Battery laboratories build trial coin cells by hand inside argon gloveboxes. A cell is stacked in its can, capped, and must then be sealed by rolling the can's rim onto the gasket. Hand presses seal unevenly and are tiring to work through thick gloves. These users need an electric coin cell crimper: set the force, lay the cell in, shut a guard door, press a button, and take out a sealed cell.

It stands on the glovebox floor, in dry argon that it must not spoil. Electrolyte drips on it and is wiped off with alcohol. It enters through the box's round antechamber and gets its power through an existing feedthrough. The user's own workshop services it, so units that wear or fail should come out without dismantling the press. The operator must see the force and must not be able to reach the closing tools.

It is a middle-priced laboratory instrument, made at 300 a year. The maker is a small instrument firm with its own machining and assembly. Sheet-metal, casting, moulding, plastics, heat-treatment, plating, gear and circuit-board suppliers are within reach.

| Need | Target or limit |
|---|---|
| Cells (IEC 60086) | CR2016, CR2025, CR2032: 20 mm across, 1.6, 2.5 and 3.2 mm high, without changing tools |
| Force | settable from 1.5 kN or less to at least 12 kN; usually 8 kN |
| Open height for loading | at least 20 mm |
| Machine time per cell | at most 50 s |
| Supply | 24 V DC, 3 A at most |
| Size, handles folded, door shut | 280 wide, 200 deep, 470 mm high |
| Antechamber | 360 mm bore, machine lying down |
| Mass | at most 22 kg |
| Guard | drive cut before the door has swung 10 degrees |
| Power lost | moving tool stays where it is |

**Design reasoning**

**What the cell and the glovebox ask**

1. **Load cases.** I design for 13.2 kN, a tenth over the 12 kN asked. If the controls fail, the drive can reach about 15.8 kN at its current limit, and the frame must survive that. At an estimated 19 kg, each of the two handles carries 19 × 9.81 / 2 = 93 N.

2. **A screw, not air or oil.** At 6 bar, 12 kN needs 20,000 mm² of piston, a bore of 160 mm, and any leak spoils the argon. A hand-pumped oil ram is small, but it is tiring in gloves and can also leak. An electric screw needs only the 24 V lead.

**Getting 13 kN out of a small motor**

3. **Ball screw 16 x 5.** Pressing 12 kN at 1.25 mm/s is 15 W. A trapezoidal screw at some 40% efficiency needs 38 W; a ball screw at 90% needs 17 W. The trapezoidal screw would lock itself, and I give that up. The ball screw's dynamic rating is 13.5 kN, just over the load, which acts for only the last part of each stroke.

4. **The nut turns and the screw rises.** If the screw turned, its end would stand 29 mm above a nut fixed in the platen, where the load cell and lower die belong. The rising screw runs down into a hollow spindle instead.

5. **Motor beside the screw.** In line, the 105 mm motor would not fit the 70 free below the spindle, and its gearhead, good for 5 N m, would have to give the nut's full torque. A module 1.5 pair of 18 and 58 teeth puts the motor 57 mm off the axis and multiplies its torque by 3.2. The nut needs 13,240 × 0.005 / (2π × 0.9) = 11.7 N m, about 12 with bearing friction. The motor then gives 12 × 18 / 58 / 0.97 = 3.84 N m. Its gearhead allows 5, but the motor is rated at 2.2, so full force is short-time duty.

6. **Thrust kept off the motor.** The nut bears on the spindle's head, and that on a 51106 thrust bearing in a steel housing. A 32006 taper bearing centres the spindle. The housing hangs in an aluminium gear case, bolted under the base plate by six M6 screws. Two 6803 bearings carry the pinion, so tooth forces stay off the motor's shaft.

**A frame that also guides**

7. **Two columns.** A C-frame with a 40 mm throat and a 60 x 40 spine is strong enough, but its spine alone weighs about 3.6 kg, it tilts under load, and it still needs guides. Two 20 mm columns weigh 0.9 kg, pull symmetrically and guide the platen. They stand 136 apart, with 116 clear between them.

8. **Crosshead of tempered 42CrMo4, 18 thick.** The moment is 13.24 kN × 136 / 4 = 450 N m. After the die seat and tapped holes the middle section has about 2,400 mm³, so the stress is near 190 MPa, and perhaps 400 at the tapped holes. Plain C45 would yield there; tempered 42CrMo4 yields at some 750, which also covers 15.8 kN. The base plate is loaded closer to its supports and stays in C45.

9. **The platen carries no crimping force.** The screw pushes a ram flange, the load cell stands on that flange in a hole through the platen, and the die block rests on the cell's button, 1 mm clear of the platen. Two 8 mm pins centre the block and let it slide. Reading motor current instead would add the changing friction of gears and screw to every setting.

**Three cell heights, one die set**

10. **Dies.** The cell lies on a 19.92 core in a sprung ring with a 20.2 nest. The upper die pushes the ring down, by 5 mm at most, and takes the can into a 20.1 cavity, whose 0.8 radius shoulder rolls the rim. Force ends the stroke, so cell height needs no setting. A threaded sleeve can be raised and locked as a height stop. Upper die and ring are D2 at 60 HRC; the core is 100Cr6, hardened on its stem only, so its thread stays tough.

11. **Letting go.** A PTFE ejector reaches down to the cavity's mouth and cannot short the cell. Its spring is 47 free and 40 fitted, at 15.8 N/mm: 110 N at rest. If a cell sticks, the knock-out pin stands 3.7 mm out of the top knob, where a tap frees it with the guard on.

**Keeping fingers out and service simple**

12. **Guard.** The PETG hood has a bolted door. Its switch feeds the coils of both reversing relays, so opening it stops the motor without software. The controller also wants to see the door open between strokes, which exposes a stuck switch. The ejector's knob fills a 35 mm hole in the roof to 2 mm all round, so no finger gets past it. A 70 mm hole would let fingertips turn the knob, but the dies would lie some 85 mm of finger away, and ISO 13857 asks 120. So the spring is set with the hood off, and the door switch again once the hood is back.

13. **Cabinet.** A bent steel U with flat front and rear panels is screwed to four corner posts, which carry the base plate. The motor hangs on its own plate and leaves through a floor hatch after two plate screws. The fuse is changed from behind.

**How the pieces are made**

At 300 a year, tooling for castings or mouldings is hard to repay, so shapes suit bar, plate and sheet.
- Milled: base plate, crosshead, platen, die block, gear case. In the last four, the seats that must agree are cut in one set-up.
- Turned: columns, collar, housing, spindle, bushes, dies, ejector parts. Columns and die faces are then hardened and ground.
- Hobbed and nitrided: wheel and pinion.
- Laser-cut, bent where needed: cabinet, brackets, hood strips. The PETG panes are routed and solvent-cemented.
- Bought: gear motor, ball screw, bearings, load cell, switches, meter, controls, hinges, bolt, handles, feet, springs to drawing.

**Order of assembly**

1. Build the spindle and its bearings into the housing and gear case; add pinion, ball screw and wheel; grease.
2. Stand the columns on the base plate, bolt the case beneath, hang the motor, fit collar and wiper.
3. Slide on the platen with bushes, load cell and ram flange; pin the screw; add die block, trip rod, limit switches and lower die.
4. Fit the crosshead, tightening it when the platen runs freely, then upper die, ejector and the door switch on its post.
5. Build the cabinet and board, lower the press onto the posts, wire it, close the panels.
6. Set the ejector's spring, fit the hood, set the door switch, calibrate the force.

**Check against the brief**

| Target | Verdict |
|---|---|
| Three cell sizes | Heights met in geometry: the shoulder can come within 0.5 mm of the core; width missed by up to 0.2; seal quality to be tested |
| 12 kN | Met by calculation at 13.2 kN; load cell rated 2,000 kg |
| 1.5 kN or less | To be tested; 1 kN intended |
| Open height 20 | Met: 24, or 21.4 with the sleeve at its highest setting |
| 50 s | To be tested: 2 × 28 mm at 1.5 mm/s plus 2 s dwell is 39 s for the lowest cell; the force ramp adds a few seconds |
| 24 V, 3 A | Met: motor limited to 1.85 A, fuse 2 A |
| 280 x 200 x 470 | Met: 247 x 177 x 417; 424 with the top knob unscrewed as far as it holds |
| 360 bore | Met: diagonal of 247 x 177 is 304 |
| 22 kg | To be tested; estimate 19 |
| Door, 10 degrees | Met at the nominal setting: the switch lever is free by about 7; missed if a relay welds |
| Holds without power | Missed at crimping force: the motor needs up to 0.9 A to hold it, so the platen backs off; a brake that closes without power must be added, its place still to be found. Otherwise to be tested: only friction through 245:1 holds the platen's 37 N |
| Force in view | Met: a three-digit meter on the front panel shows it |
| Dry argon | Not shown: the grease is low-vapour, but the guide bushes' oil, felt, plastics and paint must be tested for vapour, and the motor's brushes for wear in dry gas |
| Electrolyte | Open: it can run down the trip rod onto the control board, and through the cable bushes into the cabinet, so the rod's hole needs a wiper and the bushes need seals; the bare die steels need a test |
| Middle price | Not costed |

Trade-offs, and misses that stay open:
- The door interlock is a single channel. A welded relay could keep the dies closing on a finger, so the need to keep the operator from the closing tools is missed. A second door switch must cut the motor's supply through its own relay, which the controller must see drop out each time the door opens. The switch's place, and the relay and its read-back on the control board, are still to be worked out.
- Full force runs the motor at 1.75 times its rated torque for a short time: over its rated 1 A for under 2 s of a 44 s cycle, some 0.4 A rms.
- Bush play of 0.08 over 30 mm can tilt the die 0.05 across a cell. If trial crimps seal unevenly, the bushes must be longer or closer.
- Crimped cells may measure 20.1, and nearly 20.2 at the foot, where the cavity's 1 degree draft widens it: too wide for a holder bored tightly to 20.0. IEC 60086 stops at 20.0, so cavity and core must shrink by what trial crimps show.
- The gears and ball nut need regular greasing, and replacing them, the spindle's bearings or the guide bushes means taking the press apart. The brief wants worn units out without that, so the need is missed here: will the buyer accept it? If not, a way to take the drive out by itself, and to change the bushes in place, has to be worked out.
- The brief has the panes wiped with alcohol, which can craze acrylic, so they are PETG. A sample must still stand alcohol and electrolyte.

The model that follows has no second door switch, no brake, no wiper on the trip rod, no seals in the cable bushes, no smaller cavity and core, and no drive or guide bushes that come out by themselves. Second switch, brake, wiper, seals, cavity, the tests of the pane sample, die steels, vapour and brushes, and the buyer's answer on worn units hold up its release.

design.py (build123d, millimetres) builds the pieces and their assembly, and ends with product, the parts list, where each made piece names the folder of its shop programs. Its other words: bodies: what moves as one, the first standing still; joins: how the copies of a body hold; joints: a tree, each at 0 in the pose drawn; after: joints that move first; holds_by: the pair that keeps a setting, or hand, or load; stops: copies that meet at the end of a range; couples: gears, screws, belts and cables; followers: pushed along until they touch; springs: their two ends; order: each copy with the way it comes from, and how far; show: about six seconds of the product at work; comes_out: pulls right out; yearly: how many are made in a year; spec: the ratings, loads, sizes and flows of such a product; turn: leaves its place by turning; drives: what moves each axis; tools: tool points with their payload; unit: two parts of one bought reducer or screw; harnesses: wires and cables with their ends, holds and runs, cut to length; tolerances: datums, sizes and fits that matter, by piece. Part 1 of 4:

FILE: design.py
"""Electric coin cell crimper: a two-column screw press of 13.2 kN for CR2016, CR2025 and CR2032 cells."""

import math

from build123d import *


# Fasteners, by thread size
PITCH = {2: 0.4, 3: 0.5, 4: 0.7, 5: 0.8, 6: 1, 8: 1.25}
TAP_DRILL = {2: 1.6, 3: 2.5, 4: 3.3, 5: 4.2, 6: 5, 8: 6.8}
TAP_DEPTH = {3: 6.5, 4: 8, 5: 9, 6: 9, 8: 18}  # of blind threads
CLEARANCE = {2: 2.4, 3: 3.4, 4: 4.5, 5: 5.5, 6: 6.6, 8: 9}
COUNTERBORE = {5: (10, 5.5), 6: (11, 7), 8: (14, 8.5)}  # diameter, depth
CAP_HEAD = {3: (5.5, 2.5), 4: (7, 3), 5: (8.5, 4), 6: (10, 5), 8: (13, 6)}  # ISO 4762: head, key
PAN_HEAD = {2: (4, 1.6), 3: (5.6, 2.4), 4: (8, 3.1)}  # ISO 7045: head, height
DOME_HEAD = {4: (7.6, 2.2, 2.5)}  # ISO 7380: head, height, key
HEX_NUT = {2: (4, 1.6), 3: (5.5, 2.4), 5: (8, 4.7)}  # ISO 4032: flats, height
NYLON_COLLAR = (5.2, 4)  # ISO 10511 M3: diameter, height of the whole nut
WASHER = {2: (2.2, 5, 0.3), 3: (3.2, 7, 0.5), 4: (4.3, 9, 0.8), 5: (5.3, 10, 1), 6: (6.4, 12, 1.6)}  # ISO 7089: bore, outside, thickness
LOCK_WASHER = {4: (7, 1.2), 6: (9.9, 1.6)}  # DIN 7980: outside, thickness
SPRING_WASHER_H = 0.5  # DIN 137 M2, as fitted
CIRCLIP = {10: (9.6, 1.1, 1)}  # DIN 471: groove, its width, thickness
CIRCLIP_FORM = {10: (1.8, 3.3, 3, 1.5, 2.4)}  # back, height and width of a lug, its hole, gap
TIPPED_L, TIP_D, TIP_OUT, TIP_IN = 4, 1.4, 0.7, 0.8  # M3 set screw with a brass tip
CAP, PAN, DOME, SUNK, GRUB = "ISO4762", "ISO7045", "ISO7380", "ISO10642", "ISO4026"
SCREWS = {  # standard, thread, length
    "Side screw": (PAN, 3, 6), "Panel screw": (PAN, 3, 6), "Foot screw": (PAN, 4, 12), "Standoff screw": (PAN, 3, 6), "Board screw": (PAN, 3, 6),
    "Base screw": (CAP, 5, 16), "Column screw": (CAP, 8, 20), "Crosshead screw": (CAP, 8, 20), "Collar screw": (CAP, 6, 20),
    "Case screw": (CAP, 6, 30), "Housing screw": (CAP, 4, 12), "Cover screw": (CAP, 3, 8), "Motor screw": (DOME, 4, 12), "Bond screw": (PAN, 4, 10),
    "Wheel screw": (CAP, 5, 20), "Motor plate screw": (CAP, 5, 16), "Hatch screw": (PAN, 3, 6),
    "Flange screw": (CAP, 5, 20), "Bracket screw": (CAP, 4, 8), "Switch screw": (PAN, 2, 10), "Die lock screw": (CAP, 8, 20), "Ejector housing screw": (CAP, 5, 20),
    "Post screw": (CAP, 5, 20), "Shelf screw": (SUNK, 3, 8), "Interlock screw": (PAN, 2, 10), "Interlock setting screw": (PAN, 2, 14), "Strip screw": (PAN, 3, 6),
    "Hood screw": (PAN, 3, 10), "Hinge screw": (PAN, 3, 12), "Bolt plate screw": (PAN, 3, 12), "Keeper screw": (PAN, 3, 12),
    "Knob set screw": (GRUB, 3, 8), "Dog set screw": (GRUB, 4, 5), "Core set screw": (GRUB, 5, 10),
}
EDGE, FINE_EDGE = 0.5, 0.3  # broken edges of machined pieces
ROOT_R = 0.5  # inside corners of hardened pieces
SLIP = 0.03  # play of a spigot in its H7 seat
FINE_PITCH, THREAD_LEAD_IN = 1.5, 1  # of the large turned threads

# Cabinet
WIDTH, DEPTH = 230, 145
FOOT_D, FOOT_SOLE_D, FOOT_H, FOOT_SEAT = 19, 14, 12, 3.5
CABINET_H, SHEET, SHELL_BEND, SEAM = 150, 2, 1, 0.4
FLOOR_Z = FOOT_H + SHEET
SHELL_H = CABINET_H - SEAM  # the base plate stands on the posts alone
POST, POST_L = 14, CABINET_H - SHEET  # square corner posts
POST_X, POST_Y = WIDTH / 2 - SHEET - POST / 2, DEPTH / 2 - SHEET - POST / 2
CORNERS = [(sx * POST_X, sy * POST_Y) for sy in (-1, 1) for sx in (-1, 1)]
PANEL_SCREW_ZS, PANEL_HOLE = (33, 145), 3.6
HANDLE_SPAN, HANDLE_Z, HANDLE_DROP, HANDLE_BAR, HANDLE_BEND = 69, 133, 16, 6, 7
HANDLE_POST_D, HANDLE_POST_L, HANDLE_PIVOT, HANDLE_TONGUE, HANDLE_PIN, HANDLE_STUD_L = 8, 8.5, 5, 2.5, 2.5, 9

# Controls
CONTROL_X, UPPER_ROW_Z, LOWER_ROW_Z = 76.5, 123, 54.5
METER_W, METER_H, METER_RIM, METER_LIP, METER_DEPTH = 48, 29, 2.5, 1, 18
METER_CUTOUT, METER_WINDOW, METER_DIGITS, METER_SOCKET = (45.5, 26.5), (38, 19), (40, 21, 8), (0, -7, -METER_DEPTH)
ROCKER_W, ROCKER_H, ROCKER_RIM, ROCKER_DEPTH, ROCKER_TILT = 25, 31, 2.2, 17, 10
ROCKER_CUTOUT = (22, 28.7)
ROCKER_TABS, ROCKER_TAB_L = [(x, y) for y in (0, 10) for x in (-5.5, 5.5)], 9
BUTTON_D, BUTTON_H, BUTTON_THREAD, BUTTON_THREAD_L, BUTTON_CAP_D, BUTTON_CAP_SEAT, BUTTON_DEPTH, BUTTON_TRAVEL = 18, 8, 16, 12, 15, 4, 22, 2.5
POT_D, POT_DEPTH, POT_BUSH, POT_SHAFT, POT_SHAFT_L, POT_TAB, POT_LUG_PITCH, POT_LUG_REACH = 24, 10, 8, 6, 20, 11.5, 7.5, 22
KNOB_SKIRT_D, KNOB_GRIP_D, KNOB_TOP_D, KNOB_H, KNOB_GAP, KNOB_FLUTES = 26.5, 19.5, 17.5, 22, 1, 18
KNOB_RIM_H, KNOB_RIM_STEP, KNOB_FLUTE_Z, KNOB_FLUTE_L, KNOB_CAP_D = 3.5, 0.6, 11, 9, 15
KNOB_SETTING, KNOB_SWEEP, KNOB_SCREW_Z = 25, 300, 7.5  # degrees clockwise from the top; in all
REAR_Z, SOCKET_X, FUSE_X, REAR_THREAD = 55, -85, -55, 12  # supply socket and fuse
SOCKET_THREAD_L, FUSE_THREAD_L, REAR_FLATS, PANEL_PITCH, POT_PITCH, POT_BUSH_L = 14, 10, 11, 1, 0.75, 7
PANEL_NUT = {POT_BUSH: (11, 2.5), REAR_THREAD: (14, 4), BUTTON_THREAD: (19, 3)}  # flats and height
BUTTON_TAGS, SOCKET_TAGS, FUSE_TAGS = [(-4, 0, -29), (4, 0, -29)], [(0, 0, -18.5), (0, -4, -18.5)], [(-3, 0, -27), (3, 0, -27)]  # tips

# Press frame
BASE_Z, BASE_T = FOOT_H + CABINET_H, 15
DECK_Z = BASE_Z + BASE_T
COLUMN_D, COLUMN_L, COLUMN_X, COLUMN_RECESS = 20, 180, 68, 2
COLUMNS = [(-COLUMN_X, 0), (COLUMN_X, 0)]
YOKE_L, YOKE_W = 196, 70  # outline of platen and crosshead
CROSSHEAD_Z, CROSSHEAD_T = DECK_Z + COLUMN_L - 2 * COLUMN_RECESS, 18
COLLAR_FLANGE_D, COLLAR_FLANGE_T, COLLAR_D, COLLAR_H, COLLAR_PCD = 72, 7, 42, 28, 57
COLLAR_SPIGOT_D, COLLAR_SPIGOT_L, COLLAR_PLAY, COLLAR_BORE = 35, 4, 0.06, 17
NUT_ROOM_D, NUT_ROOM_H, COLLAR_NIPPLE_H, COLLAR_NIPPLE_ANGLE = 29, 23.5, 20, 45  # the nipple fills the room over the lift nut's open mouth
WIPER_D, WIPER_BORE, WIPER_T = 24, 15, 3  # the screw squeezes the felt by 12%
CELL_CABLE_AT = (94, 17)
DOOR_WIRE_AT = (-61, -30)
CABLE_WAYS = [CELL_CABLE_AT, DOOR_WIRE_AT]
LINER_D, LINER_BORE, LINER_MOUTH_R, LINER_HEAD_D, LINER_HEAD_T, LINER_TAIL, LINER_PLAY = 10, 6.5, 0.8, 12, 1.8, 3.5, 0.2  # cable bushes
LINER_SEAT_D, LINER_SINK = LINER_D + LINER_PLAY, (12.5, 2)
LINER_HEAD_Z, LINER_GROOVE_Z = BASE_T - LINER_SINK[1], -LINER_PLAY - CIRCLIP[LINER_D][2]

# Platen
PLATEN_Z, PLATEN_T = 233, 17
BUSH_D, BUSH_DROP, BUSH_SEAT_D, BUSH_PRESS, BUSH_BORE = 32, 13, 26, 0.04, COLUMN_D + 0.08
OIL_GROOVE_D, OIL_GROOVE_W, OIL_GROOVE_ZS = 21.5, 2, (-7, 9)
RAM_FLANGE_D, RAM_FLANGE_T, RAM_D, RAM_H, RAM_PCD = 62, 10, 27, 23.5, 46
RAM_Z = PLATEN_Z - RAM_H
RAM_BORE, RAM_BORE_L, RAM_PIN_D, RAM_PIN_L, RAM_PIN_H = 12.5, 15.5, 4, 24, 6
PILOT_D, PILOT_BORE, PILOT_H, PILOT_SEAT = 37, 33, 3, 3.5  # a rim round the load cell centres the flange in the platen
RAM_PIN_ANGLE = -25  # a punch in line with the pin passes 18 clear of the column
LOAD_CELL_D, LOAD_CELL_H, CELL_CABLE_D, CELL_CABLE_H, CELL_GLAND_R = 32, 21, 3, 7, 22
CELL_SEAT_D, CELL_RECESS_D = LOAD_CELL_D + 0.2, LOAD_CELL_D + 2  # in the platen and under the die block
CHANNEL_W, CHANNEL_H, CHANNEL_ANGLE, CLEAT_R, CLEAT_L = 5, 10, 15, 74, 10  # way of the load cell's cable
BLOCK_L, BLOCK_W, BLOCK_T, BLOCK_GAP = 105, 65, 20, 1
BLOCK_Z = PLATEN_Z + PLATEN_T + BLOCK_GAP
GUIDE_X, GUIDE_Y, GUIDE_D, GUIDE_L, GUIDE_THREAD_L = 45, 25, 6, 16, 9.5  # shoulder screws of the die block
BLOCK_SPRING_D, BLOCK_SPRING_BORE, BLOCK_SPRING_H = 10, 7, 2  # wave springs under their heads keep the block on the load cell with 140 N
BLOCK_PIN_X, BLOCK_PIN_D, BLOCK_PIN_L = 44, 8, 35  # two pins centre the block and let it slide, so that all the force passes the load cell
BLOCK_PINS = [(-BLOCK_PIN_X, 0), (BLOCK_PIN_X, 0)]
GUIDE_HOLE, GUIDE_SINK = GUIDE_D + 0.4, BLOCK_GAP + BLOCK_T - GUIDE_L + BLOCK_SPRING_H
CELL_RECESS_H = PLATEN_Z + LOAD_CELL_H - BLOCK_Z
GUIDES = [(sx * GUIDE_X, sy * GUIDE_Y) for sy in (-1, 1) for sx in (-1, 1)]
TOOL_HOLES = [(34, -6), (34, 6)]

# Lower die; CR20xx cells (IEC 60086: 20 across). The dies take a can of 19.96 with a cap of 17.7 at most, and let it swell to 20.1
CORE_D, NEST_D, NEST_H, CAVITY_D, CAVITY_H, CRIMP_R = 19.92, 20.2, 1.5, 20.1, 4, 0.8
CAVITY_DRAFT, MOUTH_ANGLE, MOUTH_H = 1, 20, 0.8  # the mouth centres the can, and the draft lets it go
THROAT_D = CAVITY_D + 2 * (CAVITY_H - CRIMP_R - MOUTH_H) * math.tan(math.radians(CAVITY_DRAFT))
MOUTH_D = THROAT_D + 2 * MOUTH_H * math.tan(math.radians(MOUTH_ANGLE))
DIE_Z = BLOCK_Z + BLOCK_T
SLEEVE_D, SLEEVE_H, RING_D, RING_PROUD = 38, 40, 29, 5
# Screwed down, the sleeve stops only an empty stroke, and the force alone ends a crimp. Its set screw clamps the core's thread at any height:
# set on a feeler of 1.0, 1.9 or 2.6 under its foot, it stops the die's shoulder 0.1 under the height of a CR2016, CR2025 or CR2032.
SLEEVE_THREAD, SLEEVE_PITCH, SLEEVE_THREAD_L = 32, 0.75, 14
SLEEVE_LIP, SLEEVE_LOCK_H = 4, 5
SLEEVE_BORE, SLEEVE_MOUTH = SLEEVE_THREAD - SLEEVE_PITCH, RING_D + 0.2
CORE_SPIGOT_D, CORE_SPIGOT_L, CORE_SEAT_L, CORE_FOOT_H, CORE_LOCK_DEPTH, CORE_LOCK_SINK = 16, 8, 8.5, 12, 4.5, 14
CORE_H = SLEEVE_H + RING_PROUD - NEST_H
RING_FLANGE_D, RING_FLANGE_T, RING_SKIRT_D, RING_SKIRT_L, RING_BORE, NEST_SINK = 31, 4, 25, 14, 20, 2
RING_H = RING_FLANGE_T + SLEEVE_LIP + RING_PROUD
RING_Z = DIE_Z + SLEEVE_H + RING_PROUD - RING_H
RING_SPRING_D, RING_SPRING_WIRE, RING_SPRING_FREE, RING_SPRING_COILS = 29, 1.6, 27, 3
RING_SPRING_Z = DIE_Z + CORE_FOOT_H

# Upper die and ejector
DIE_GAP = 24
UPPER_DIE_Z = RING_Z + RING_H + DIE_GAP
UPPER_DIE_D, UPPER_DIE_HEAD, SHANK_D, SHANK_SEAT = 34, 9.5, 28, 13
UPPER_DIE_H = CROSSHEAD_Z + SHANK_SEAT - UPPER_DIE_Z
DIE_LOCK_H, DIE_LOCK_TAP = 8.5, 12
LOCK_PIN_D, LOCK_PIN_L, LOCK_PIN_BODY, LOCK_PIN_NOSE, LOCK_PIN_WAY, SHANK_GROOVE_D = 6.5, 13, 9, 3, TAP_DRILL[8], 26.4  # between the lock screw and the die
SHANK_GROOVE_H = CROSSHEAD_Z + DIE_LOCK_H - UPPER_DIE_Z
EJECTOR_D, EJECTOR_L = 18, 12  # wider than the cell's cap, so that the steel die cannot short the cell
EJECTOR_HEAD_D, EJECTOR_HEAD_T, EJECTOR_PLAY = 21, 4, 0.2
TOWER_Z = CROSSHEAD_Z + CROSSHEAD_T
TOWER_FLANGE_D, TOWER_FLANGE_T, TOWER_D, TOWER_H, TOWER_PCD = 51, 14.5, 24, 30, 38
TOP_KNOB_D, TOP_KNOB_H, TOP_KNOB_THREAD, TOP_KNOB_STEM, TOP_KNOB_GAP, SPRING_SEAT = 31, 11, 18, 15, 5, 23
RUN_OUT_D, RUN_OUT_L, TOWER_THREAD_L, TOWER_TAP_DEPTH = TOP_KNOB_THREAD + 0.5, 3, 18, 7
TOP_KNOB_Z = TOWER_Z + TOWER_H + TOP_KNOB_GAP
EJECTOR_SPRING_D, EJECTOR_SPRING_WIRE, EJECTOR_SPRING_FREE, EJECTOR_SPRING_COILS = 13.5, 2.2, 47, 10.5  # 110 N at rest, 170 N on a crimped cell, 245 N with the knob down
SPRING_SEAT_D = EJECTOR_SPRING_D + 0.5
# The top knob sets the spring and nothing else: wherever it stands, the knock-out pin slides through it, and a crimp leaves the spring 3.8 or more from solid.
# The pin hangs in the crosshead by its collar. A cell that sticks leaves it standing out of the knob, and a tap on it there drives the cell out.
KNOCK_D, KNOCK_WAY, KNOCK_COLLAR_D, KNOCK_COLLAR_T, KNOCK_STEM_D, KNOCK_STEM_WAY = 10, 10.5, 14, 3, 7, 8
KNOCK_CENTRE_D, CENTRE_ANGLE = 2.5, 60  # centre hole of the slender stem
KNOCK_PLAY = 0.3  # at rest the PTFE bears no load
EJECTOR_TRAVEL = UPPER_DIE_H - EJECTOR_L - EJECTOR_HEAD_T
KNOCK_SHANK_L = TOWER_Z - UPPER_DIE_Z - EJECTOR_L - EJECTOR_HEAD_T - KNOCK_PLAY
EJECTOR_SPRING_Z = TOWER_Z + KNOCK_COLLAR_T
EJECTOR_SPRING_TOP = TOP_KNOB_Z - TOP_KNOB_STEM + SPRING_SEAT
KNOCK_TOP = TOP_KNOB_Z + TOP_KNOB_H - TOWER_Z
STROKE, UNDERTRAVEL = DIE_GAP + RING_PROUD, RAM_Z - DECK_Z - COLLAR_H

# Lift screw: a rolled ball screw 16 x 5. Its flanged nut (DIN 69051 form B) is clamped between the gear wheel and a hollow spindle, and turns
SCREW_D, LEAD, SCREW_ROOT_D, SCREW_GROOVE_R = 16, 5, 13, 1.7
SCREW_THREAD_L, SCREW_SPIGOT_L, SCREW_LEAD_IN = 110, 16, 1
SCREW_FLOAT = 0.3  # of the spigot in the ram flange: the nut alone centres the screw, and the columns the platen
SCREW_Z = RAM_Z + RAM_BORE_L - SCREW_SPIGOT_L - SCREW_THREAD_L
SCREW_PIN_H = RAM_Z + RAM_PIN_H - SCREW_Z
SCREW_PIN_SLOT = (RAM_PIN_D + 1.2, RAM_PIN_D + SCREW_FLOAT)  # the ram pin takes the torque; the thrust passes the spigot's end alone
NUT_D, NUT_L, NUT_FLANGE_D, NUT_FLANGE_T, NUT_FLATS, NUT_PCD, NUT_ANGLES = 28, 50, 48, 10, 40, 38, (0, 45, 135, 180, 225, 315)
NUT_HOLES = [(NUT_PCD / 2 * math.cos(math.radians(a)), NUT_PCD / 2 * math.sin(math.radians(a))) for a in NUT_ANGLES]
MODULE, WHEEL_TEETH, PINION_TEETH, BACKLASH = 1.5, 58, 18, 0.1
WHEEL_T, WHEEL_WEB, WHEEL_HUB_D, WHEEL_HUB_L = 12, 4, 58, 6  # the web centres the nut, and the hub sits on the spindle's head
WHEEL_Z = BASE_Z - 2 - WHEEL_T
NUT_Z = WHEEL_Z + WHEEL_T - WHEEL_WEB - NUT_FLANGE_T
HEAD_ROOM = (49, 4.5)  # in the base plate, over the wheel's screws
JOURNAL_D, SPINDLE_HEAD_D, SPINDLE_HEAD_T, SPINDLE_BORE, SPINDLE_TAP = 30, 50, 12, 18, 7.5
JOURNAL_PRESS, SPINDLE_NECK_D, SPINDLE_NECK_W = 0.015, 27.7, 3  # m6; relief of the lock nut's thread
THRUST_D, THRUST_H, THRUST_BALL, THRUST_BALLS = 47, 11, 6.35, 17  # 51106
TAPER_D, TAPER_H, TAPER_CUP_H, TAPER_ROLLERS = 55, 17, 13, 19  # 32006
TAPER_ANGLE, TAPER_LEAN, TAPER_APEX = 16, 14, 77
LOCK_NUT_D, LOCK_NUT_H = 45, 12
WEB_T, CAGE_ROOM, CAGE_ROOM_BELOW = 6, 3, 4.5  # between the bearings; free for the cage over and under the cup
THRUST_Z = NUT_Z - SPINDLE_HEAD_T - THRUST_H
TAPER_Z = THRUST_Z - WEB_T - CAGE_ROOM
LOCK_NUT_Z = TAPER_Z - TAPER_H
SPINDLE_Z = LOCK_NUT_Z - LOCK_NUT_H - 1
SPINDLE_L, SPINDLE_NECK_H = NUT_Z - SPINDLE_Z, LOCK_NUT_Z - SPINDLE_Z - 1.5

# Gear case and motor
CASE_H, CASE_FLOOR, CASE_XS, CASE_YS, CASE_CORNER = 30, 8, (-54, 84), (-50, 52), 15
CASE_Z = BASE_Z - CASE_H
WHEEL_POCKET_D, PINION_POCKET_D = 91.5, 44
CASE_SCREWS = [(x, y) for x in (-32, 32, 73) for y in (-41, 41)]
CASE_DOWELS, DOWEL_D, DOWEL_L, DOWEL_SEAT = [(-47, -24), (65, -24)], 5, 12, 7
DOWEL_PRESS = 0.02
HOUSING_D, HOUSING_FLANGE_D, HOUSING_FLANGE_T, HOUSING_PCD = 68, 85, 5, 77
HOUSING_Z = TAPER_Z - TAPER_CUP_H - CAGE_ROOM_BELOW
HOUSING_H = CASE_Z + CASE_FLOOR + HOUSING_FLANGE_T - HOUSING_Z
CUP_SEAT_D, CUP_SEAT_H, CAGE_ROOM_D = TAPER_D - 0.03, TAPER_Z - HOUSING_Z, 49  # N7
THRUST_SEAT_D, THRUST_SEAT_H, WEB_BORE = THRUST_D + 1, THRUST_Z - HOUSING_Z, 33
HUB_ROOM_D, HUB_ROOM_H = WHEEL_HUB_D + 2, THRUST_SEAT_H + THRUST_H - 2
COVER_D, COVER_H, COVER_FLANGE_T, COVER_WALL, COVER_PCD = 54, 16, 3, 2, 61.5
GEAR_CENTRES, MOTOR_ANGLE = MODULE * (WHEEL_TEETH + PINION_TEETH) / 2, 20  # the pinion's upper bearing lies behind the column screw
MOTOR_X, MOTOR_Y = GEAR_CENTRES * math.cos(math.radians(MOTOR_ANGLE)), GEAR_CENTRES * math.sin(math.radians(MOTOR_ANGLE))
MOTOR_D, MOTOR_GEAR_L, MOTOR_L, MOTOR_PILOT, MOTOR_PCD, MOTOR_SHAFT, MOTOR_SHAFT_L = 42, 50, 105, 25, 35, 10, 27
MOTOR_TAP_DEPTH, MOTOR_JOURNAL_L, MOTOR_PILOT_H, MOTOR_KEY_H = 10, 10, 2.5, 17
# The motor hangs on a plate with two screws from below, and leaves through a hatch in the floor; its shaft in the pinion centres it
MOTOR_PLATE_D, MOTOR_PLATE_T, MOTOR_PLATE_BORE, MOTOR_EARS, MOTOR_EAR_R, MOTOR_EAR_TAP = 44, 4, MOTOR_PILOT + 0.3, (68, 12), 28, 14
MOTOR_HEAD_ROOM = (8.5, 2.5)
MOTOR_Z = CASE_Z - MOTOR_PLATE_T
HATCH, HATCH_COVER, HATCH_SCREW_R = (74, 48), (92, 53), 41.5
BALL_BORE, BALL_D, BALL_H, BALL_RING_D, BALL_PRESS = 17, 26, 5, 19.9, 0.01  # 6803 on m5: two take the teeth's 300 N off the motor's shaft
BALL_SEAT_H, BALL_SHOULDER_D, BALL_FLOAT, BALL_RELIEF_H = 4.5, 24, 0.5, 7
PINION_T, PINION_HUB_D, PINION_BORE, PINION_KEY = 14, 19, MOTOR_SHAFT + 0.04, (3, 16, 1.8, 1.4)
PINION_Z = CASE_Z + CASE_FLOOR - BALL_SEAT_H
PINION_L, PINION_TEETH_H = BASE_Z + BALL_H - PINION_Z, WHEEL_Z - (PINION_T - WHEEL_T) / 2 - PINION_Z
NIPPLE_X, NIPPLE_Z, NIPPLE_TAP = 12, WHEEL_Z + 2, 14
NIPPLE_THREAD_L, NIPPLE_AF, NIPPLE_BODY, NIPPLE_HEAD_D, NIPPLE_H = 5.5, 7, 3, 6.5, 10.5  # DIN 71412 A, M6
BOND_AT, BOND_TAP, BOND_RING_T = (55, -38), 10, 0.8  # the ring terminal of the frame's bond

# Limit switches and door interlock
SWITCH_L, SWITCH_H, SWITCH_T, SWITCH_FOOT, SWITCH_PITCH = 19.8, 10.2, 6.4, 2.9, 9.5
SWITCH_TAGS, SWITCH_TAG_L = (-8, 0.8, 8), 6.4  # common, normally open, normally closed
LEVER_PIVOT, LEVER_L, LEVER_REST, LEVER_PRESSED, LEVER_TRAVEL, ROLLER_D, ROLLER_RISE = (-8.6, 7.6), 16, 12.5, 3.6, 10.5, 4.8, 3.4
ROLLER_REACH, ROLLER_X = 14.4, 7  # the pressed roller, from the middle between the screws
ROD_X, ROD_Y, ROD_D, ROD_L, ROD_STUD_L = -GUIDE_X, GUIDE_Y, 8, 157, 7
ROD_HOLE, ROD_NECK_D, ROD_NECK_W, ROD_SLOT_W, ROD_SLOT_H = ROD_D + 1, 3.8, 1.5, 1.2, 2
DOG_D, DOG_NOSE_D, DOG_BORE, DOG_L, DOG_LAND, DOG_Z = 16, 10, ROD_D + 0.1, 16, 6, 90
SWITCH_X = ROD_X - DOG_D / 2 - ROLLER_REACH
TOP_OVERTRAVEL = 2.5  # of the dog's land: the top switch trips 1 past the closed dies, so only when they are out
HOME_SWITCH_Z, TOP_SWITCH_Z = DOG_Z - 2.5 + ROLLER_X, DOG_Z + DOG_LAND / 2 + STROKE + TOP_OVERTRAVEL - ROLLER_X
SWITCH_SCREW_ZS = [z + s * SWITCH_PITCH / 2 for z in (HOME_SWITCH_Z, TOP_SWITCH_Z) for s in (-1, 1)]
BRACKET_W, BRACKET_L, BRACKET_FOOT, BRACKET_HOLES = 24, 80, 20, [(-6, 13), (6, 13)]
BRACKET_SLOT = (CLEARANCE[4] + 2, CLEARANCE[4])  # sets how far the dog presses the levers
BRACKET_Y = ROD_Y + SWITCH_T / 2
BRACKET_SCREWS = [(SWITCH_X + x, BRACKET_Y + y) for x, y in BRACKET_HOLES]
PILLAR_X, PILLAR_Y, PILLAR_D, PILLAR_H, PILLAR_STEM_D, PILLAR_STEM_H = -56, -46, 20, 34, 10, 10
SHELF_L, SHELF_W, SHELF_T, SHELF_SINK = 20, 18, 3, 6.72  # ISO 10642 M3
SHELF_X, SHELF_Y = 3, -4  # its middle, from the post
SHELF_SLOT = (CLEARANCE[2] + 3, CLEARANCE[2])  # the switch turns about its left screw, with the right one in this slot: 1.7 each way at the roller
SHELF_Z = DECK_Z + PILLAR_H + PILLAR_STEM_H

# Guard
PANE_T, HOOD_H, ROOF_T, ROOF_HOLE = 5, 230, 8, TOP_KNOB_D + 4  # the top knob fills the hole to 2 all round, so that no finger passes; it is set with the hood off
INNER_X, INNER_Y = WIDTH / 2 - PANE_T, DEPTH / 2 - PANE_T
INTERLOCK_Y = ROLLER_REACH - INNER_Y
SHELF_PIVOT, SHELF_SLOT_AT = [(SHELF_X + s * SWITCH_PITCH / 2, INTERLOCK_Y - PILLAR_Y) for s in (-1, 1)]
DOOR_W, DOOR_H, DOOR_Z, DOOR_GAP, STOP_D = 134, 161, 297.5, 1, 12
HINGE_X = -(DOOR_W + DOOR_GAP) / 2
HINGE_L, HINGE_W, HINGE_T, KNUCKLE_D, HINGE_PIN, HINGE_SPAN, DOOR_SWING = 36, 29, 1.2, 5.5, 3, 90, 168
HINGE_ZS = (DOOR_Z - HINGE_SPAN / 2, DOOR_Z + HINGE_SPAN / 2)
HINGE_HOLE_X, HINGE_HOLE_Z = 9.5, 12.5
LATCH_XS, LATCH_W, LATCH_T, LATCH_STRAPS = (15, 64), 24, 1, [(25, 39), (45, 62)]
LATCH_HOLES = [(x, z) for x in (23, 56) for z in (-8.5, 8.5)]
BOLT_D, BOLT_XS, BOLT_AXIS, BOLT_KNOB_X, BOLT_KNOB_L, BOLT_STEM_D, BOLT_THROW = 5.5, (30, 83), 4.25, 42, 16, 4, 13
KEEPER_XS, KEEPER_W, KEEPER_HOLES = (71, 82), 27, [(76.5, -10), (76.5, 10)]
STRIP_L, STRIP_LEG, STRIP_T, STRIP_SCREW_Y, STRIP_SCREW_H, STRIP_SCREW_IN = 112, 12, 1.5, 50, 7, 8
STRIP_CORNER, CLINCH_HOLE = 2, 4.2
SIDE_HOLES = [(s * STRIP_SCREW_Y, STRIP_SCREW_H) for s in (-1, 1)]
STRIP_SCREWS = [(sx * (INNER_X - STRIP_SCREW_IN), sy * STRIP_SCREW_Y) for sy in (-1, 1) for sx in (-1, 1)]

# Control board
BOARD_L, BOARD_W, BOARD_T, BOARD_X, BOARD_Y, STANDOFF_H = 100, 70, 1.6, -30, 5, 10
BOARD_CORNER, BOARD_HOLE, BOARD_HOLE_IN = 2, 3.2, 4
BOARD_HOLES = [(sx * (BOARD_L / 2 - BOARD_HOLE_IN), sy * (BOARD_W / 2 - BOARD_HOLE_IN)) for sy in (-1, 1) for sx in (-1, 1)]
BOARD_Z = FLOOR_Z + STANDOFF_H

TIE_MOUNT_W, TIE_MOUNT_H = 19, 4.3

UP, DOWN = (Align.CENTER, Align.CENTER, Align.MIN), (Align.CENTER, Align.CENTER, Align.MAX)


def half_section(*points):
    """The outline (radius, z) of a turned piece."""
    with BuildSketch(Plane.XZ) as section:
        Polygon(*points, align=None)
    return section.sketch


def annulus(inner, outer, z):
    """The ring between two diameters, at a height."""
    with BuildSketch(Plane.XY.offset(z)) as ring:
        Circle(outer / 2)
        Circle(inner / 2, mode=Mode.SUBTRACT)
    return ring.sketch


def rims(part, *places):
    """The round edges about the z axis at each (diameter, z)."""
    return [e for e in part.edges().filter_by(GeomType.CIRCLE) if any(abs(2 * e.radius - d) < 0.2 and (e.arc_center - Vector(0, 0, z)).length < 0.01 for d, z in places)]


def ring_of(pcd, start=0):
    """Four places on a bolt circle."""
    return [(pcd / 2 * math.cos(math.radians(start + 90 * k)), pcd / 2 * math.sin(math.radians(start + 90 * k))) for k in range(4)]


def on_level(z, places):
    return [(x, y, z) for x, y in places]


def hinge_holes(side):
    """Screw places (x, z) of the hood's leaves (-1) or the door's (1)."""
    return [(HINGE_X + side * HINGE_HOLE_X, z + s * HINGE_HOLE_Z) for z in HINGE_ZS for s in (-1, 1)]


HOOD_HOLES = hinge_holes(-1) + [(x, DOOR_Z + z) for x, z in KEEPER_HOLES]
DOOR_HOLES = hinge_holes(1) + [(x, DOOR_Z + z) for x, z in LATCH_HOLES]
MOTOR_SCREWS = [(MOTOR_X + x, MOTOR_Y + y) for x, y in ring_of(MOTOR_PCD, 45 + MOTOR_ANGLE)]
MOTOR_PLATE_SCREWS, HATCH_SCREWS = ([(MOTOR_X + x, MOTOR_Y + y) for x, y in ring_of(2 * r, MOTOR_ANGLE)[1::2]] for r in (MOTOR_EAR_R, HATCH_SCREW_R))
COLLAR_NIPPLE = Rot(0, 0, COLLAR_NIPPLE_ANGLE) * Pos(COLLAR_D / 2, 0, COLLAR_NIPPLE_H) * Rot(0, 90, 0)
ALONG_RAM_PIN = Rot(0, 0, RAM_PIN_ANGLE) * Rot(0, 90, 0)


def angle_section(leg_x, leg_y, thick):
    """A bent angle with its heel at the origin; the inner radius is one thickness."""
    with BuildSketch() as section:
        Polygon((0, 0), (leg_x, 0), (leg_x, thick), (thick, thick), (thick, leg_y), (0, leg_y), align=None)
        fillet(section.vertices().sort_by_distance((thick, thick))[0], thick)
        fillet(section.vertices().sort_by_distance((0, 0))[0], 2 * thick)
    return section.sketch


def gear_outline(teeth):
    """Involute teeth of 20 degrees, one of them on +x."""
    pitch, pressure = MODULE * teeth / 2, math.radians(20)
    base, root, tip = pitch * math.cos(pressure), pitch - 1.25 * MODULE, pitch + MODULE
    start = max(base, root)

    def flank(r, tooth, side):
        roll = math.acos(min(base / r, 1))
        half = (math.pi * MODULE - BACKLASH) / (4 * pitch) + math.tan(pressure) - pressure - math.tan(roll) + roll
        angle = 2 * math.pi * tooth / teeth + side * half
        return r * math.cos(angle), r * math.sin(angle)

    with BuildSketch() as outline:
        with BuildLine():
            for k in range(teeth):
                for side in (-1, 1):
                    Spline(*[flank(start + (tip - start) * i / 4, k, side) for i in range(5)])
                    if root < base:
                        Line(flank(root, k, side), flank(base, k, side))
                RadiusArc(flank(tip, k, -1), flank(tip, k, 1), -tip)
                RadiusArc(flank(root, k, 1), flank(root, k + 1, -1), -root)
        make_face()
    return outline.sketch


def ball_groove():
    """One right-handed turn of the ball screw's groove, starting on +x at z = 0."""
    track = SCREW_ROOT_D / 2 + SCREW_GROOVE_R
    with BuildPart() as turn:
        with BuildLine() as path:
            Helix(LEAD, LEAD, track)
        with BuildSketch(Plane.XZ):
            with Locations((track, 0)):
                Circle(SCREW_GROOVE_R)
        sweep(path=path.line, is_frenet=True)
    return turn.part


# ---------------------------------------------------------------- cabinet


def make_cabinet_shell():
    with BuildPart() as shell:
        with BuildSketch(Plane.XZ) as section:
            Rectangle(WIDTH, SHELL_H, align=(Align.CENTER, Align.MIN))
            with Locations((0, SHEET)):
                Rectangle(WIDTH - 2 * SHEET, CABINET_H, align=(Align.CENTER, Align.MIN), mode=Mode.SUBTRACT)
            fillet(section.vertices().group_by(Axis.Y)[1], SHELL_BEND)
            fillet(section.vertices().group_by(Axis.Y)[0], SHELL_BEND + SHEET)
        extrude(amount=DEPTH / 2, both=True)
        with BuildSketch(Plane.YZ):
            with Locations(*[(s * POST_Y, z - FOOT_H) for s in (-1, 1) for z in PANEL_SCREW_ZS]):
                Circle(PANEL_HOLE / 2)
            with Locations(*[(s * HANDLE_SPAN / 2, HANDLE_Z - FOOT_H) for s in (-1, 1)]):
                Circle(CLEARANCE[5] / 2)
        extrude(amount=WIDTH, both=True, mode=Mode.SUBTRACT)
        with Locations(*CORNERS):
            Hole(CLEARANCE[4] / 2, SHEET)
        with Locations((BOARD_X, BOARD_Y)), Locations(*BOARD_HOLES):
            Hole(CLEARANCE[3] / 2, SHEET)
        with BuildSketch():
            with Locations((MOTOR_X, MOTOR_Y)):
                SlotOverall(*HATCH, rotation=90 + MOTOR_ANGLE)
            with Locations(*HATCH_SCREWS):
                Circle(3 / 2)
        extrude(amount=SHEET, mode=Mode.SUBTRACT)
    return shell.part


def make_hatch_cover():
    with BuildPart() as cover:
        with BuildSketch():
            SlotOverall(*HATCH_COVER, rotation=90)
            with Locations((0, -HATCH_SCREW_R), (0, HATCH_SCREW_R)):
                Circle(PANEL_HOLE / 2, mode=Mode.SUBTRACT)
        extrude(amount=SHEET)
    return cover.part


def panel_outline():
    """Front and rear panel lie inside the shell's edge; y is the height above the bench."""
    with BuildSketch() as outline:
        with Locations((0, (FLOOR_Z + BASE_Z) / 2)):
            RectangleRounded(WIDTH - 2 * SHEET - 2 * SEAM, BASE_Z - FLOOR_Z - 2 * SEAM, SHELL_BEND)
        with Locations(*[(s * POST_X, z) for s in (-1, 1) for z in PANEL_SCREW_ZS]):
            Circle(PANEL_HOLE / 2, mode=Mode.SUBTRACT)
    return outline.sketch


def make_front_panel():
    with BuildPart() as panel:
        extrude(panel_outline(), SHEET)
        with BuildSketch():
            with Locations((-CONTROL_X, UPPER_ROW_Z)):
                Circle((POT_BUSH + 0.3) / 2)
                with Locations((POT_TAB, 0)):
                    Circle(1.5)  # for the potentiometer's tab
            with Locations((0, UPPER_ROW_Z)):
                Rectangle(*METER_CUTOUT)
            with Locations((-CONTROL_X, LOWER_ROW_Z)):
                Rectangle(*ROCKER_CUTOUT)
            with Locations((CONTROL_X, LOWER_ROW_Z)):
                Circle((BUTTON_THREAD + 0.2) / 2)
        extrude(amount=SHEET, mode=Mode.SUBTRACT)
    return panel.part


def make_rear_panel():
    with BuildPart() as panel:
        extrude(panel_outline(), SHEET)
        with BuildSketch():
            with Locations((SOCKET_X, REAR_Z), (FUSE_X, REAR_Z)):
                Circle((REAR_THREAD + 0.2) / 2)
            with Locations((0, REAR_Z)):
                Rectangle(WIDTH, REAR_FLATS + 0.2, mode=Mode.INTERSECT)  # flats keep socket and holder from turning
        extrude(amount=SHEET, mode=Mode.SUBTRACT)
    return panel.part


def make_corner_post():
    with BuildPart() as post:
        Box(POST, POST, POST_L, align=UP)
        chamfer(post.edges().group_by(Axis.Z)[0], SHELL_BEND)  # clears the shell's bend
        Hole(4 / 2, TAP_DEPTH[4])
        with Locations((0, 0, POST_L)):
            Hole(5 / 2, TAP_DEPTH[5])
        with Locations(*[Location((0, 0, z - FLOOR_Z), turn) for z in PANEL_SCREW_ZS for turn in ((90, 0, 0), (0, 90, 0))]):
            Hole(3 / 2)
    return post.part


def make_control_board():
    with BuildPart() as board:
        with BuildSketch():
            RectangleRounded(BOARD_L, BOARD_W, BOARD_CORNER)
            with Locations(*BOARD_HOLES):
                Circle(BOARD_HOLE / 2, mode=Mode.SUBTRACT)
        extrude(amount=BOARD_T)
    return board.part


# ---------------------------------------------------------------- press frame


def make_base_plate():
    with BuildPart() as plate:
        Box(WIDTH, DEPTH, BASE_T, align=UP)
        Hole(COLLAR_SPIGOT_D / 2)
        chamfer(plate.edges().group_by(Axis.Z)[0] + plate.edges().group_by(Axis.Z)[-1], EDGE)
        with Locations(*on_level(BASE_T, CABLE_WAYS)):
            CounterBoreHole(LINER_SEAT_D / 2, LINER_SINK[0] / 2, LINER_SINK[1])
        Hole(HEAD_ROOM[0] / 2, HEAD_ROOM[1])
        with Locations((MOTOR_X, MOTOR_Y)):
            Hole(BALL_D / 2, BALL_H + BALL_FLOAT)  # the pinion's upper bearing
            Hole(BALL_SHOULDER_D / 2, BALL_RELIEF_H)
        with Locations(*on_level(BASE_T, COLUMNS)):
            Hole(COLUMN_D / 2, COLUMN_RECESS)
            Hole(CLEARANCE[8] / 2)
        with Locations(*COLUMNS):
            Hole(COUNTERBORE[8][0] / 2, COUNTERBORE[8][1])
        with Locations(*on_level(BASE_T, CORNERS)):
            CounterBoreHole(CLEARANCE[5] / 2, COUNTERBORE[5][0] / 2, COUNTERBORE[5][1])
        with Locations(*ring_of(COLLAR_PCD)):
            Hole(6 / 2)
        with Locations((ROD_X, ROD_Y)):
            Hole(ROD_HOLE / 2)
        with Locations((PILLAR_X, PILLAR_Y)):
            Hole(CLEARANCE[5] / 2)
        with Locations(*on_level(BASE_T, STRIP_SCREWS)):
            Hole(3 / 2, TAP_DEPTH[3])
        with Locations(*CASE_SCREWS):
            Hole(6 / 2, TAP_DEPTH[6])
        with Locations(*CASE_DOWELS):
            Hole((DOWEL_D + SLIP) / 2, DOWEL_SEAT)
        with Locations(*BRACKET_SCREWS):
            Hole(4 / 2, TAP_DEPTH[4])
    return plate.part


def make_cable_bush():
    groove, width, _ = CIRCLIP[LINER_D]
    with BuildPart() as bush:
        with Locations((0, 0, LINER_HEAD_Z)):
            Cylinder(LINER_HEAD_D / 2, LINER_HEAD_T, align=UP)
            Cylinder(LINER_D / 2, LINER_HEAD_Z + LINER_TAIL, align=DOWN)
        chamfer(bush.edges().group_by(Axis.Z)[0] + bush.edges().group_by(Axis.Z)[-1], FINE_EDGE)
        extrude(annulus(groove, LINER_HEAD_D, LINER_GROOVE_Z), width, mode=Mode.SUBTRACT)
        Hole(LINER_BORE / 2)
        fillet(rims(bush, (LINER_BORE, -LINER_TAIL), (LINER_BORE, LINER_HEAD_Z + LINER_HEAD_T)), LINER_MOUTH_R)
    return bush.part


def make_column():
    with BuildPart() as column:
        Cylinder((COLUMN_D - SLIP) / 2, COLUMN_L, align=UP)
        chamfer(column.edges().filter_by(GeomType.CIRCLE), EDGE)
        with Locations((0, 0, 0), (0, 0, COLUMN_L)):
            Hole(8 / 2, TAP_DEPTH[8])
    return column.part


def make_crosshead():
    with BuildPart() as head:
        with BuildSketch():
            SlotOverall(YOKE_L, YOKE_W)
        extrude(amount=CROSSHEAD_T)
        Hole(SHANK_D / 2, SHANK_SEAT)  # the upper die's shank bears on this floor
        chamfer(head.edges().group_by(Axis.Z)[0] + head.edges().group_by(Axis.Z)[-1], EDGE)
        Hole(KNOCK_WAY / 2)
        with Locations(*COLUMNS):
            Hole(COLUMN_D / 2, COLUMN_RECESS)
        with Locations(*on_level(CROSSHEAD_T, COLUMNS)):
            CounterBoreHole(CLEARANCE[8] / 2, COUNTERBORE[8][0] / 2, COUNTERBORE[8][1])
        with Locations(*on_level(CROSSHEAD_T, ring_of(TOWER_PCD))):
            Hole(5 / 2, TOWER_TAP_DEPTH)
        with Locations(Plane.XZ.offset(YOKE_W / 2)), Locations((0, DIE_LOCK_H)):
            CounterBoreHole(LOCK_PIN_WAY / 2, SCREWS["Die lock screw"][1] / 2, DIE_LOCK_TAP, YOKE_W / 2)
    return head.part


def make_ram_collar():
    with BuildPart() as collar:
        Cylinder(COLLAR_FLANGE_D / 2, COLLAR_FLANGE_T, align=UP)
        Cylinder(COLLAR_D / 2, COLLAR_H, align=UP)
        Cylinder((COLLAR_SPIGOT_D - COLLAR_PLAY) / 2, COLLAR_SPIGOT_L, align=DOWN)
        chamfer(rims(collar, (COLLAR_FLANGE_D, COLLAR_FLANGE_T), (COLLAR_D, COLLAR_H), (COLLAR_SPIGOT_D, -COLLAR_SPIGOT_L)), EDGE)
        with Locations((0, 0, COLLAR_H)):
            CounterBoreHole(COLLAR_BORE / 2, WIPER_D / 2, WIPER_T)
        Hole(NUT_ROOM_D / 2, NUT_ROOM_H)
        chamfer(rims(collar, (NUT_ROOM_D, -COLLAR_SPIGOT_L)), EDGE)
        with Locations(COLLAR_NIPPLE):
            Hole(6 / 2, NIPPLE_TAP)
        with Locations(*ring_of(COLLAR_PCD)):
            Hole(CLEARANCE[6] / 2)
    return collar.part


def make_screw_wiper():
    with BuildPart() as wiper:
        Cylinder(WIPER_D / 2, WIPER_T, align=UP)
        Hole(WIPER_BORE / 2)
    return wiper.part


# ---------------------------------------------------------------- drive


def make_gear_case():
    with BuildPart() as case:
        with BuildSketch():
            with Locations((sum(CASE_XS) / 2, sum(CASE_YS) / 2)):
                RectangleRounded(CASE_XS[1] - CASE_XS[0], CASE_YS[1] - CASE_YS[0], CASE_CORNER)
        extrude(amount=CASE_H)
        chamfer(case.edges().group_by(Axis.Z)[0] + case.edges().group_by(Axis.Z)[-1], EDGE)
        with BuildSketch(Plane.XY.offset(CASE_FLOOR)):
            Circle(WHEEL_POCKET_D / 2)
            with Locations((MOTOR_X, MOTOR_Y)):
                Circle(PINION_POCKET_D / 2)
        extrude(amount=CASE_H, mode=Mode.SUBTRACT)
        Hole(HOUSING_D / 2)
        chamfer(rims(case, (HOUSING_D, CASE_FLOOR)), EDGE)
        with Locations(*ring_of(HOUSING_PCD, 45)):
            Hole(CLEARANCE[4] / 2)
        with Locations((MOTOR_X, MOTOR_Y, CASE_FLOOR)):
            CounterBoreHole(BALL_SHOULDER_D / 2, BALL_D / 2, BALL_SEAT_H)
        chamfer(case.edges(Select.LAST).filter_by(GeomType.CIRCLE).sort_by(Axis.Z)[-1], FINE_EDGE)
        with Locations(*MOTOR_SCREWS):
            Hole(MOTOR_HEAD_ROOM[0] / 2, MOTOR_HEAD_ROOM[1])
        with Locations(*MOTOR_PLATE_SCREWS):
            Hole(5 / 2, MOTOR_EAR_TAP)
        with Locations(*CASE_SCREWS):
            Hole(CLEARANCE[6] / 2)
            Hole(COUNTERBORE[6][0] / 2, COUNTERBORE[6][1])
        with Locations(*on_level(CASE_H, CASE_DOWELS)):
            Hole((DOWEL_D - DOWEL_PRESS) / 2, DOWEL_L / 2)
        with Locations((ROD_X, ROD_Y)):
            Hole(ROD_HOLE / 2)
        with Locations(BOND_AT):
            Hole(4 / 2, BOND_TAP)
        with Locations(Plane.XZ.offset(-CASE_YS[1])), Locations((NIPPLE_X, NIPPLE_Z - CASE_Z)):
            Hole(6 / 2, NIPPLE_TAP)  # the grease nipple faces the rear panel
    return case.part


def make_motor_plate():
    with BuildPart() as plate:
        with BuildSketch() as outline:
            Circle(MOTOR_PLATE_D / 2)
            SlotOverall(*MOTOR_EARS, rotation=90)
            fillet([v for v in outline.vertices() if MOTOR_PCD / 2 < abs(v.Y) < MOTOR_PLATE_D / 2], MOTOR_PLATE_T)
            Circle(MOTOR_PLATE_BORE / 2, mode=Mode.SUBTRACT)
            with Locations(*ring_of(MOTOR_PCD, 45)):
                Circle(CLEARANCE[4] / 2, mode=Mode.SUBTRACT)
            with Locations((0, -MOTOR_EAR_R), (0, MOTOR_EAR_R)):
                Circle(CLEARANCE[5] / 2, mode=Mode.SUBTRACT)
        extrude(amount=MOTOR_PLATE_T)
    return plate.part

def make_bearing_housing():
    with BuildPart() as housing:
        Cylinder((HOUSING_D - SLIP) / 2, HOUSING_H, align=UP)
        with Locations((0, 0, HOUSING_H)):
            Cylinder(HOUSING_FLANGE_D / 2, HOUSING_FLANGE_T, align=DOWN)
            CounterBoreHole(WEB_BORE / 2, THRUST_SEAT_D / 2, HOUSING_H - THRUST_SEAT_H)
            Hole(HUB_ROOM_D / 2, HOUSING_H - HUB_ROOM_H)
        Hole(CUP_SEAT_D / 2, CUP_SEAT_H)
        Hole(CAGE_ROOM_D / 2, CUP_SEAT_H + CAGE_ROOM)
        chamfer(rims(housing, (HOUSING_D, 0), (CUP_SEAT_D, 0), (HOUSING_FLANGE_D, HOUSING_H), (HUB_ROOM_D, HOUSING_H), (THRUST_SEAT_D, HUB_ROOM_H)), EDGE)
        with Locations(*ring_of(HOUSING_PCD, 45)):
            Hole(4 / 2)
        with Locations(*ring_of(COVER_PCD, 45)):
            Hole(3 / 2, TAP_DEPTH[3])
    return housing.part


def make_bearing_cover():
    with BuildPart() as cover:
        Cylinder(HOUSING_D / 2, COVER_FLANGE_T, align=DOWN)
        Cylinder(COVER_D / 2, COVER_H, align=DOWN)
        chamfer(rims(cover, (COVER_D, -COVER_H), (HOUSING_D, -COVER_FLANGE_T)), EDGE)
        Hole(COVER_D / 2 - COVER_WALL, COVER_H - COVER_WALL)
        with Locations(*ring_of(COVER_PCD, 45)):
            Hole(CLEARANCE[3] / 2)
    return cover.part


def make_nut_spindle():
    with BuildPart() as spindle:
        Cylinder(JOURNAL_D / 2, SPINDLE_NECK_H, align=UP)  # M30x1.5 for the lock nut
        Cylinder(SPINDLE_NECK_D / 2, SPINDLE_L, align=UP)
        with Locations((0, 0, SPINDLE_L)):
            Cylinder((JOURNAL_D + JOURNAL_PRESS) / 2, SPINDLE_L - SPINDLE_NECK_H - SPINDLE_NECK_W, align=DOWN)  # carries both bearings
            Cylinder((SPINDLE_HEAD_D - SLIP) / 2, SPINDLE_HEAD_T, align=DOWN)
        Hole(SPINDLE_BORE / 2)
        chamfer(rims(spindle, (JOURNAL_D, 0)), THREAD_LEAD_IN)
        chamfer(rims(spindle, (SPINDLE_HEAD_D, SPINDLE_L), (SPINDLE_HEAD_D, SPINDLE_L - SPINDLE_HEAD_T), (SPINDLE_BORE, SPINDLE_L)), EDGE)
        with Locations(*on_level(SPINDLE_L, NUT_HOLES)):
            Hole(5 / 2, SPINDLE_TAP)
    return spindle.part


def make_gear_wheel():
    with BuildPart() as wheel:
        extrude(gear_outline(WHEEL_TEETH), WHEEL_T, dir=(0, 0, 1))
        Cylinder(WHEEL_HUB_D / 2, WHEEL_HUB_L, align=DOWN)
        Hole(NUT_D / 2)
        Hole(SPINDLE_HEAD_D / 2, WHEEL_T - WHEEL_WEB)
        chamfer(rims(wheel, (NUT_D, WHEEL_T - WHEEL_WEB), (NUT_D, WHEEL_T), (SPINDLE_HEAD_D, -WHEEL_HUB_L), (WHEEL_HUB_D, -WHEEL_HUB_L)), EDGE)
        fillet(rims(wheel, (WHEEL_HUB_D, 0), (SPINDLE_HEAD_D, WHEEL_T - WHEEL_WEB)), ROOT_R)
        with Locations(*NUT_HOLES):
            Hole(CLEARANCE[5] / 2)
    return wheel.part


def make_pinion():
    with BuildPart() as pinion:
        extrude(Plane.XY.offset(PINION_TEETH_H) * gear_outline(PINION_TEETH), PINION_T, dir=(0, 0, 1))
        Cylinder((BALL_BORE + BALL_PRESS) / 2, PINION_L, align=UP)
        with Locations((0, 0, BALL_H)):
            Cylinder(PINION_HUB_D / 2, PINION_L - 2 * BALL_H, align=UP)  # shoulders of the inner rings
        Hole(PINION_BORE / 2)
        chamfer(rims(pinion, (PINION_BORE, 0), (BALL_BORE, 0), (BALL_BORE, PINION_L)), EDGE)
        fillet(rims(pinion, (PINION_HUB_D, PINION_TEETH_H), (PINION_HUB_D, PINION_TEETH_H + PINION_T)), ROOT_R)
        Box(MOTOR_SHAFT / 2 + PINION_KEY[3], PINION_KEY[0], PINION_L, align=(Align.MIN, Align.CENTER, Align.MIN), mode=Mode.SUBTRACT)  # DIN 6885
    return pinion.part


def make_trip_rod():
    with BuildPart() as rod:
        Cylinder(ROD_D / 2, ROD_L, align=DOWN)
        Cylinder(5 / 2, ROD_STUD_L, align=UP)
        chamfer(rims(rod, (ROD_D, -ROD_L), (5, ROD_STUD_L)), EDGE)
        extrude(annulus(ROD_NECK_D, ROD_D, 0), ROD_NECK_W, mode=Mode.SUBTRACT)  # thread relief
        with Locations((0, 0, -ROD_L)):
            Box(ROD_D, ROD_SLOT_W, ROD_SLOT_H, align=UP, mode=Mode.SUBTRACT)  # screwdriver slot
    return rod.part


def make_trip_dog():
    bore, nose = DOG_BORE / 2, DOG_NOSE_D / 2
    with BuildPart() as dog:
        revolve(half_section((bore, -DOG_L / 2), (nose, -DOG_L / 2), (DOG_D / 2, -DOG_LAND / 2), (DOG_D / 2, DOG_LAND / 2), (nose, DOG_L / 2), (bore, DOG_L / 2)), Axis.Z)
        with BuildSketch(Plane.XZ):
            Circle(4 / 2)
        extrude(amount=-DOG_D / 2, mode=Mode.SUBTRACT)
    return dog.part


def make_switch_bracket():
    with BuildPart() as bracket:
        extrude(Plane(origin=(0, 0, 0), x_dir=(0, 1, 0), z_dir=(-1, 0, 0)) * angle_section(BRACKET_FOOT, BRACKET_L, SHEET), BRACKET_W / 2, both=True)
        with BuildSketch():
            with Locations(*BRACKET_HOLES):
                SlotOverall(*BRACKET_SLOT)
        extrude(amount=-SHEET, mode=Mode.SUBTRACT)
        with Locations(Plane.XZ), Locations(*[(0, z - BASE_Z) for z in SWITCH_SCREW_ZS]):
            Hole(2 / 2)
    return bracket.part


# ---------------------------------------------------------------- platen


def make_ram_flange():
    with BuildPart() as ram:
        Cylinder(RAM_D / 2, RAM_H, align=UP)
        with Locations((0, 0, RAM_H)):
            Cylinder(RAM_FLANGE_D / 2, RAM_FLANGE_T, align=DOWN)
        extrude(annulus(PILOT_BORE, PILOT_D - SLIP, RAM_H), PILOT_H)
        chamfer(ram.edges().group_by(Axis.Z)[-1], FINE_EDGE)
        Hole(RAM_BORE / 2, RAM_BORE_L)
        chamfer(rims(ram, (RAM_D, 0), (RAM_BORE, 0), (RAM_FLANGE_D, RAM_H - RAM_FLANGE_T)), EDGE)
        with Locations(*ring_of(RAM_PCD, 45)):
            Hole(CLEARANCE[5] / 2)
        with Locations(Pos(0, 0, RAM_PIN_H) * ALONG_RAM_PIN):
            Hole(RAM_PIN_D / 2)
    return ram.part
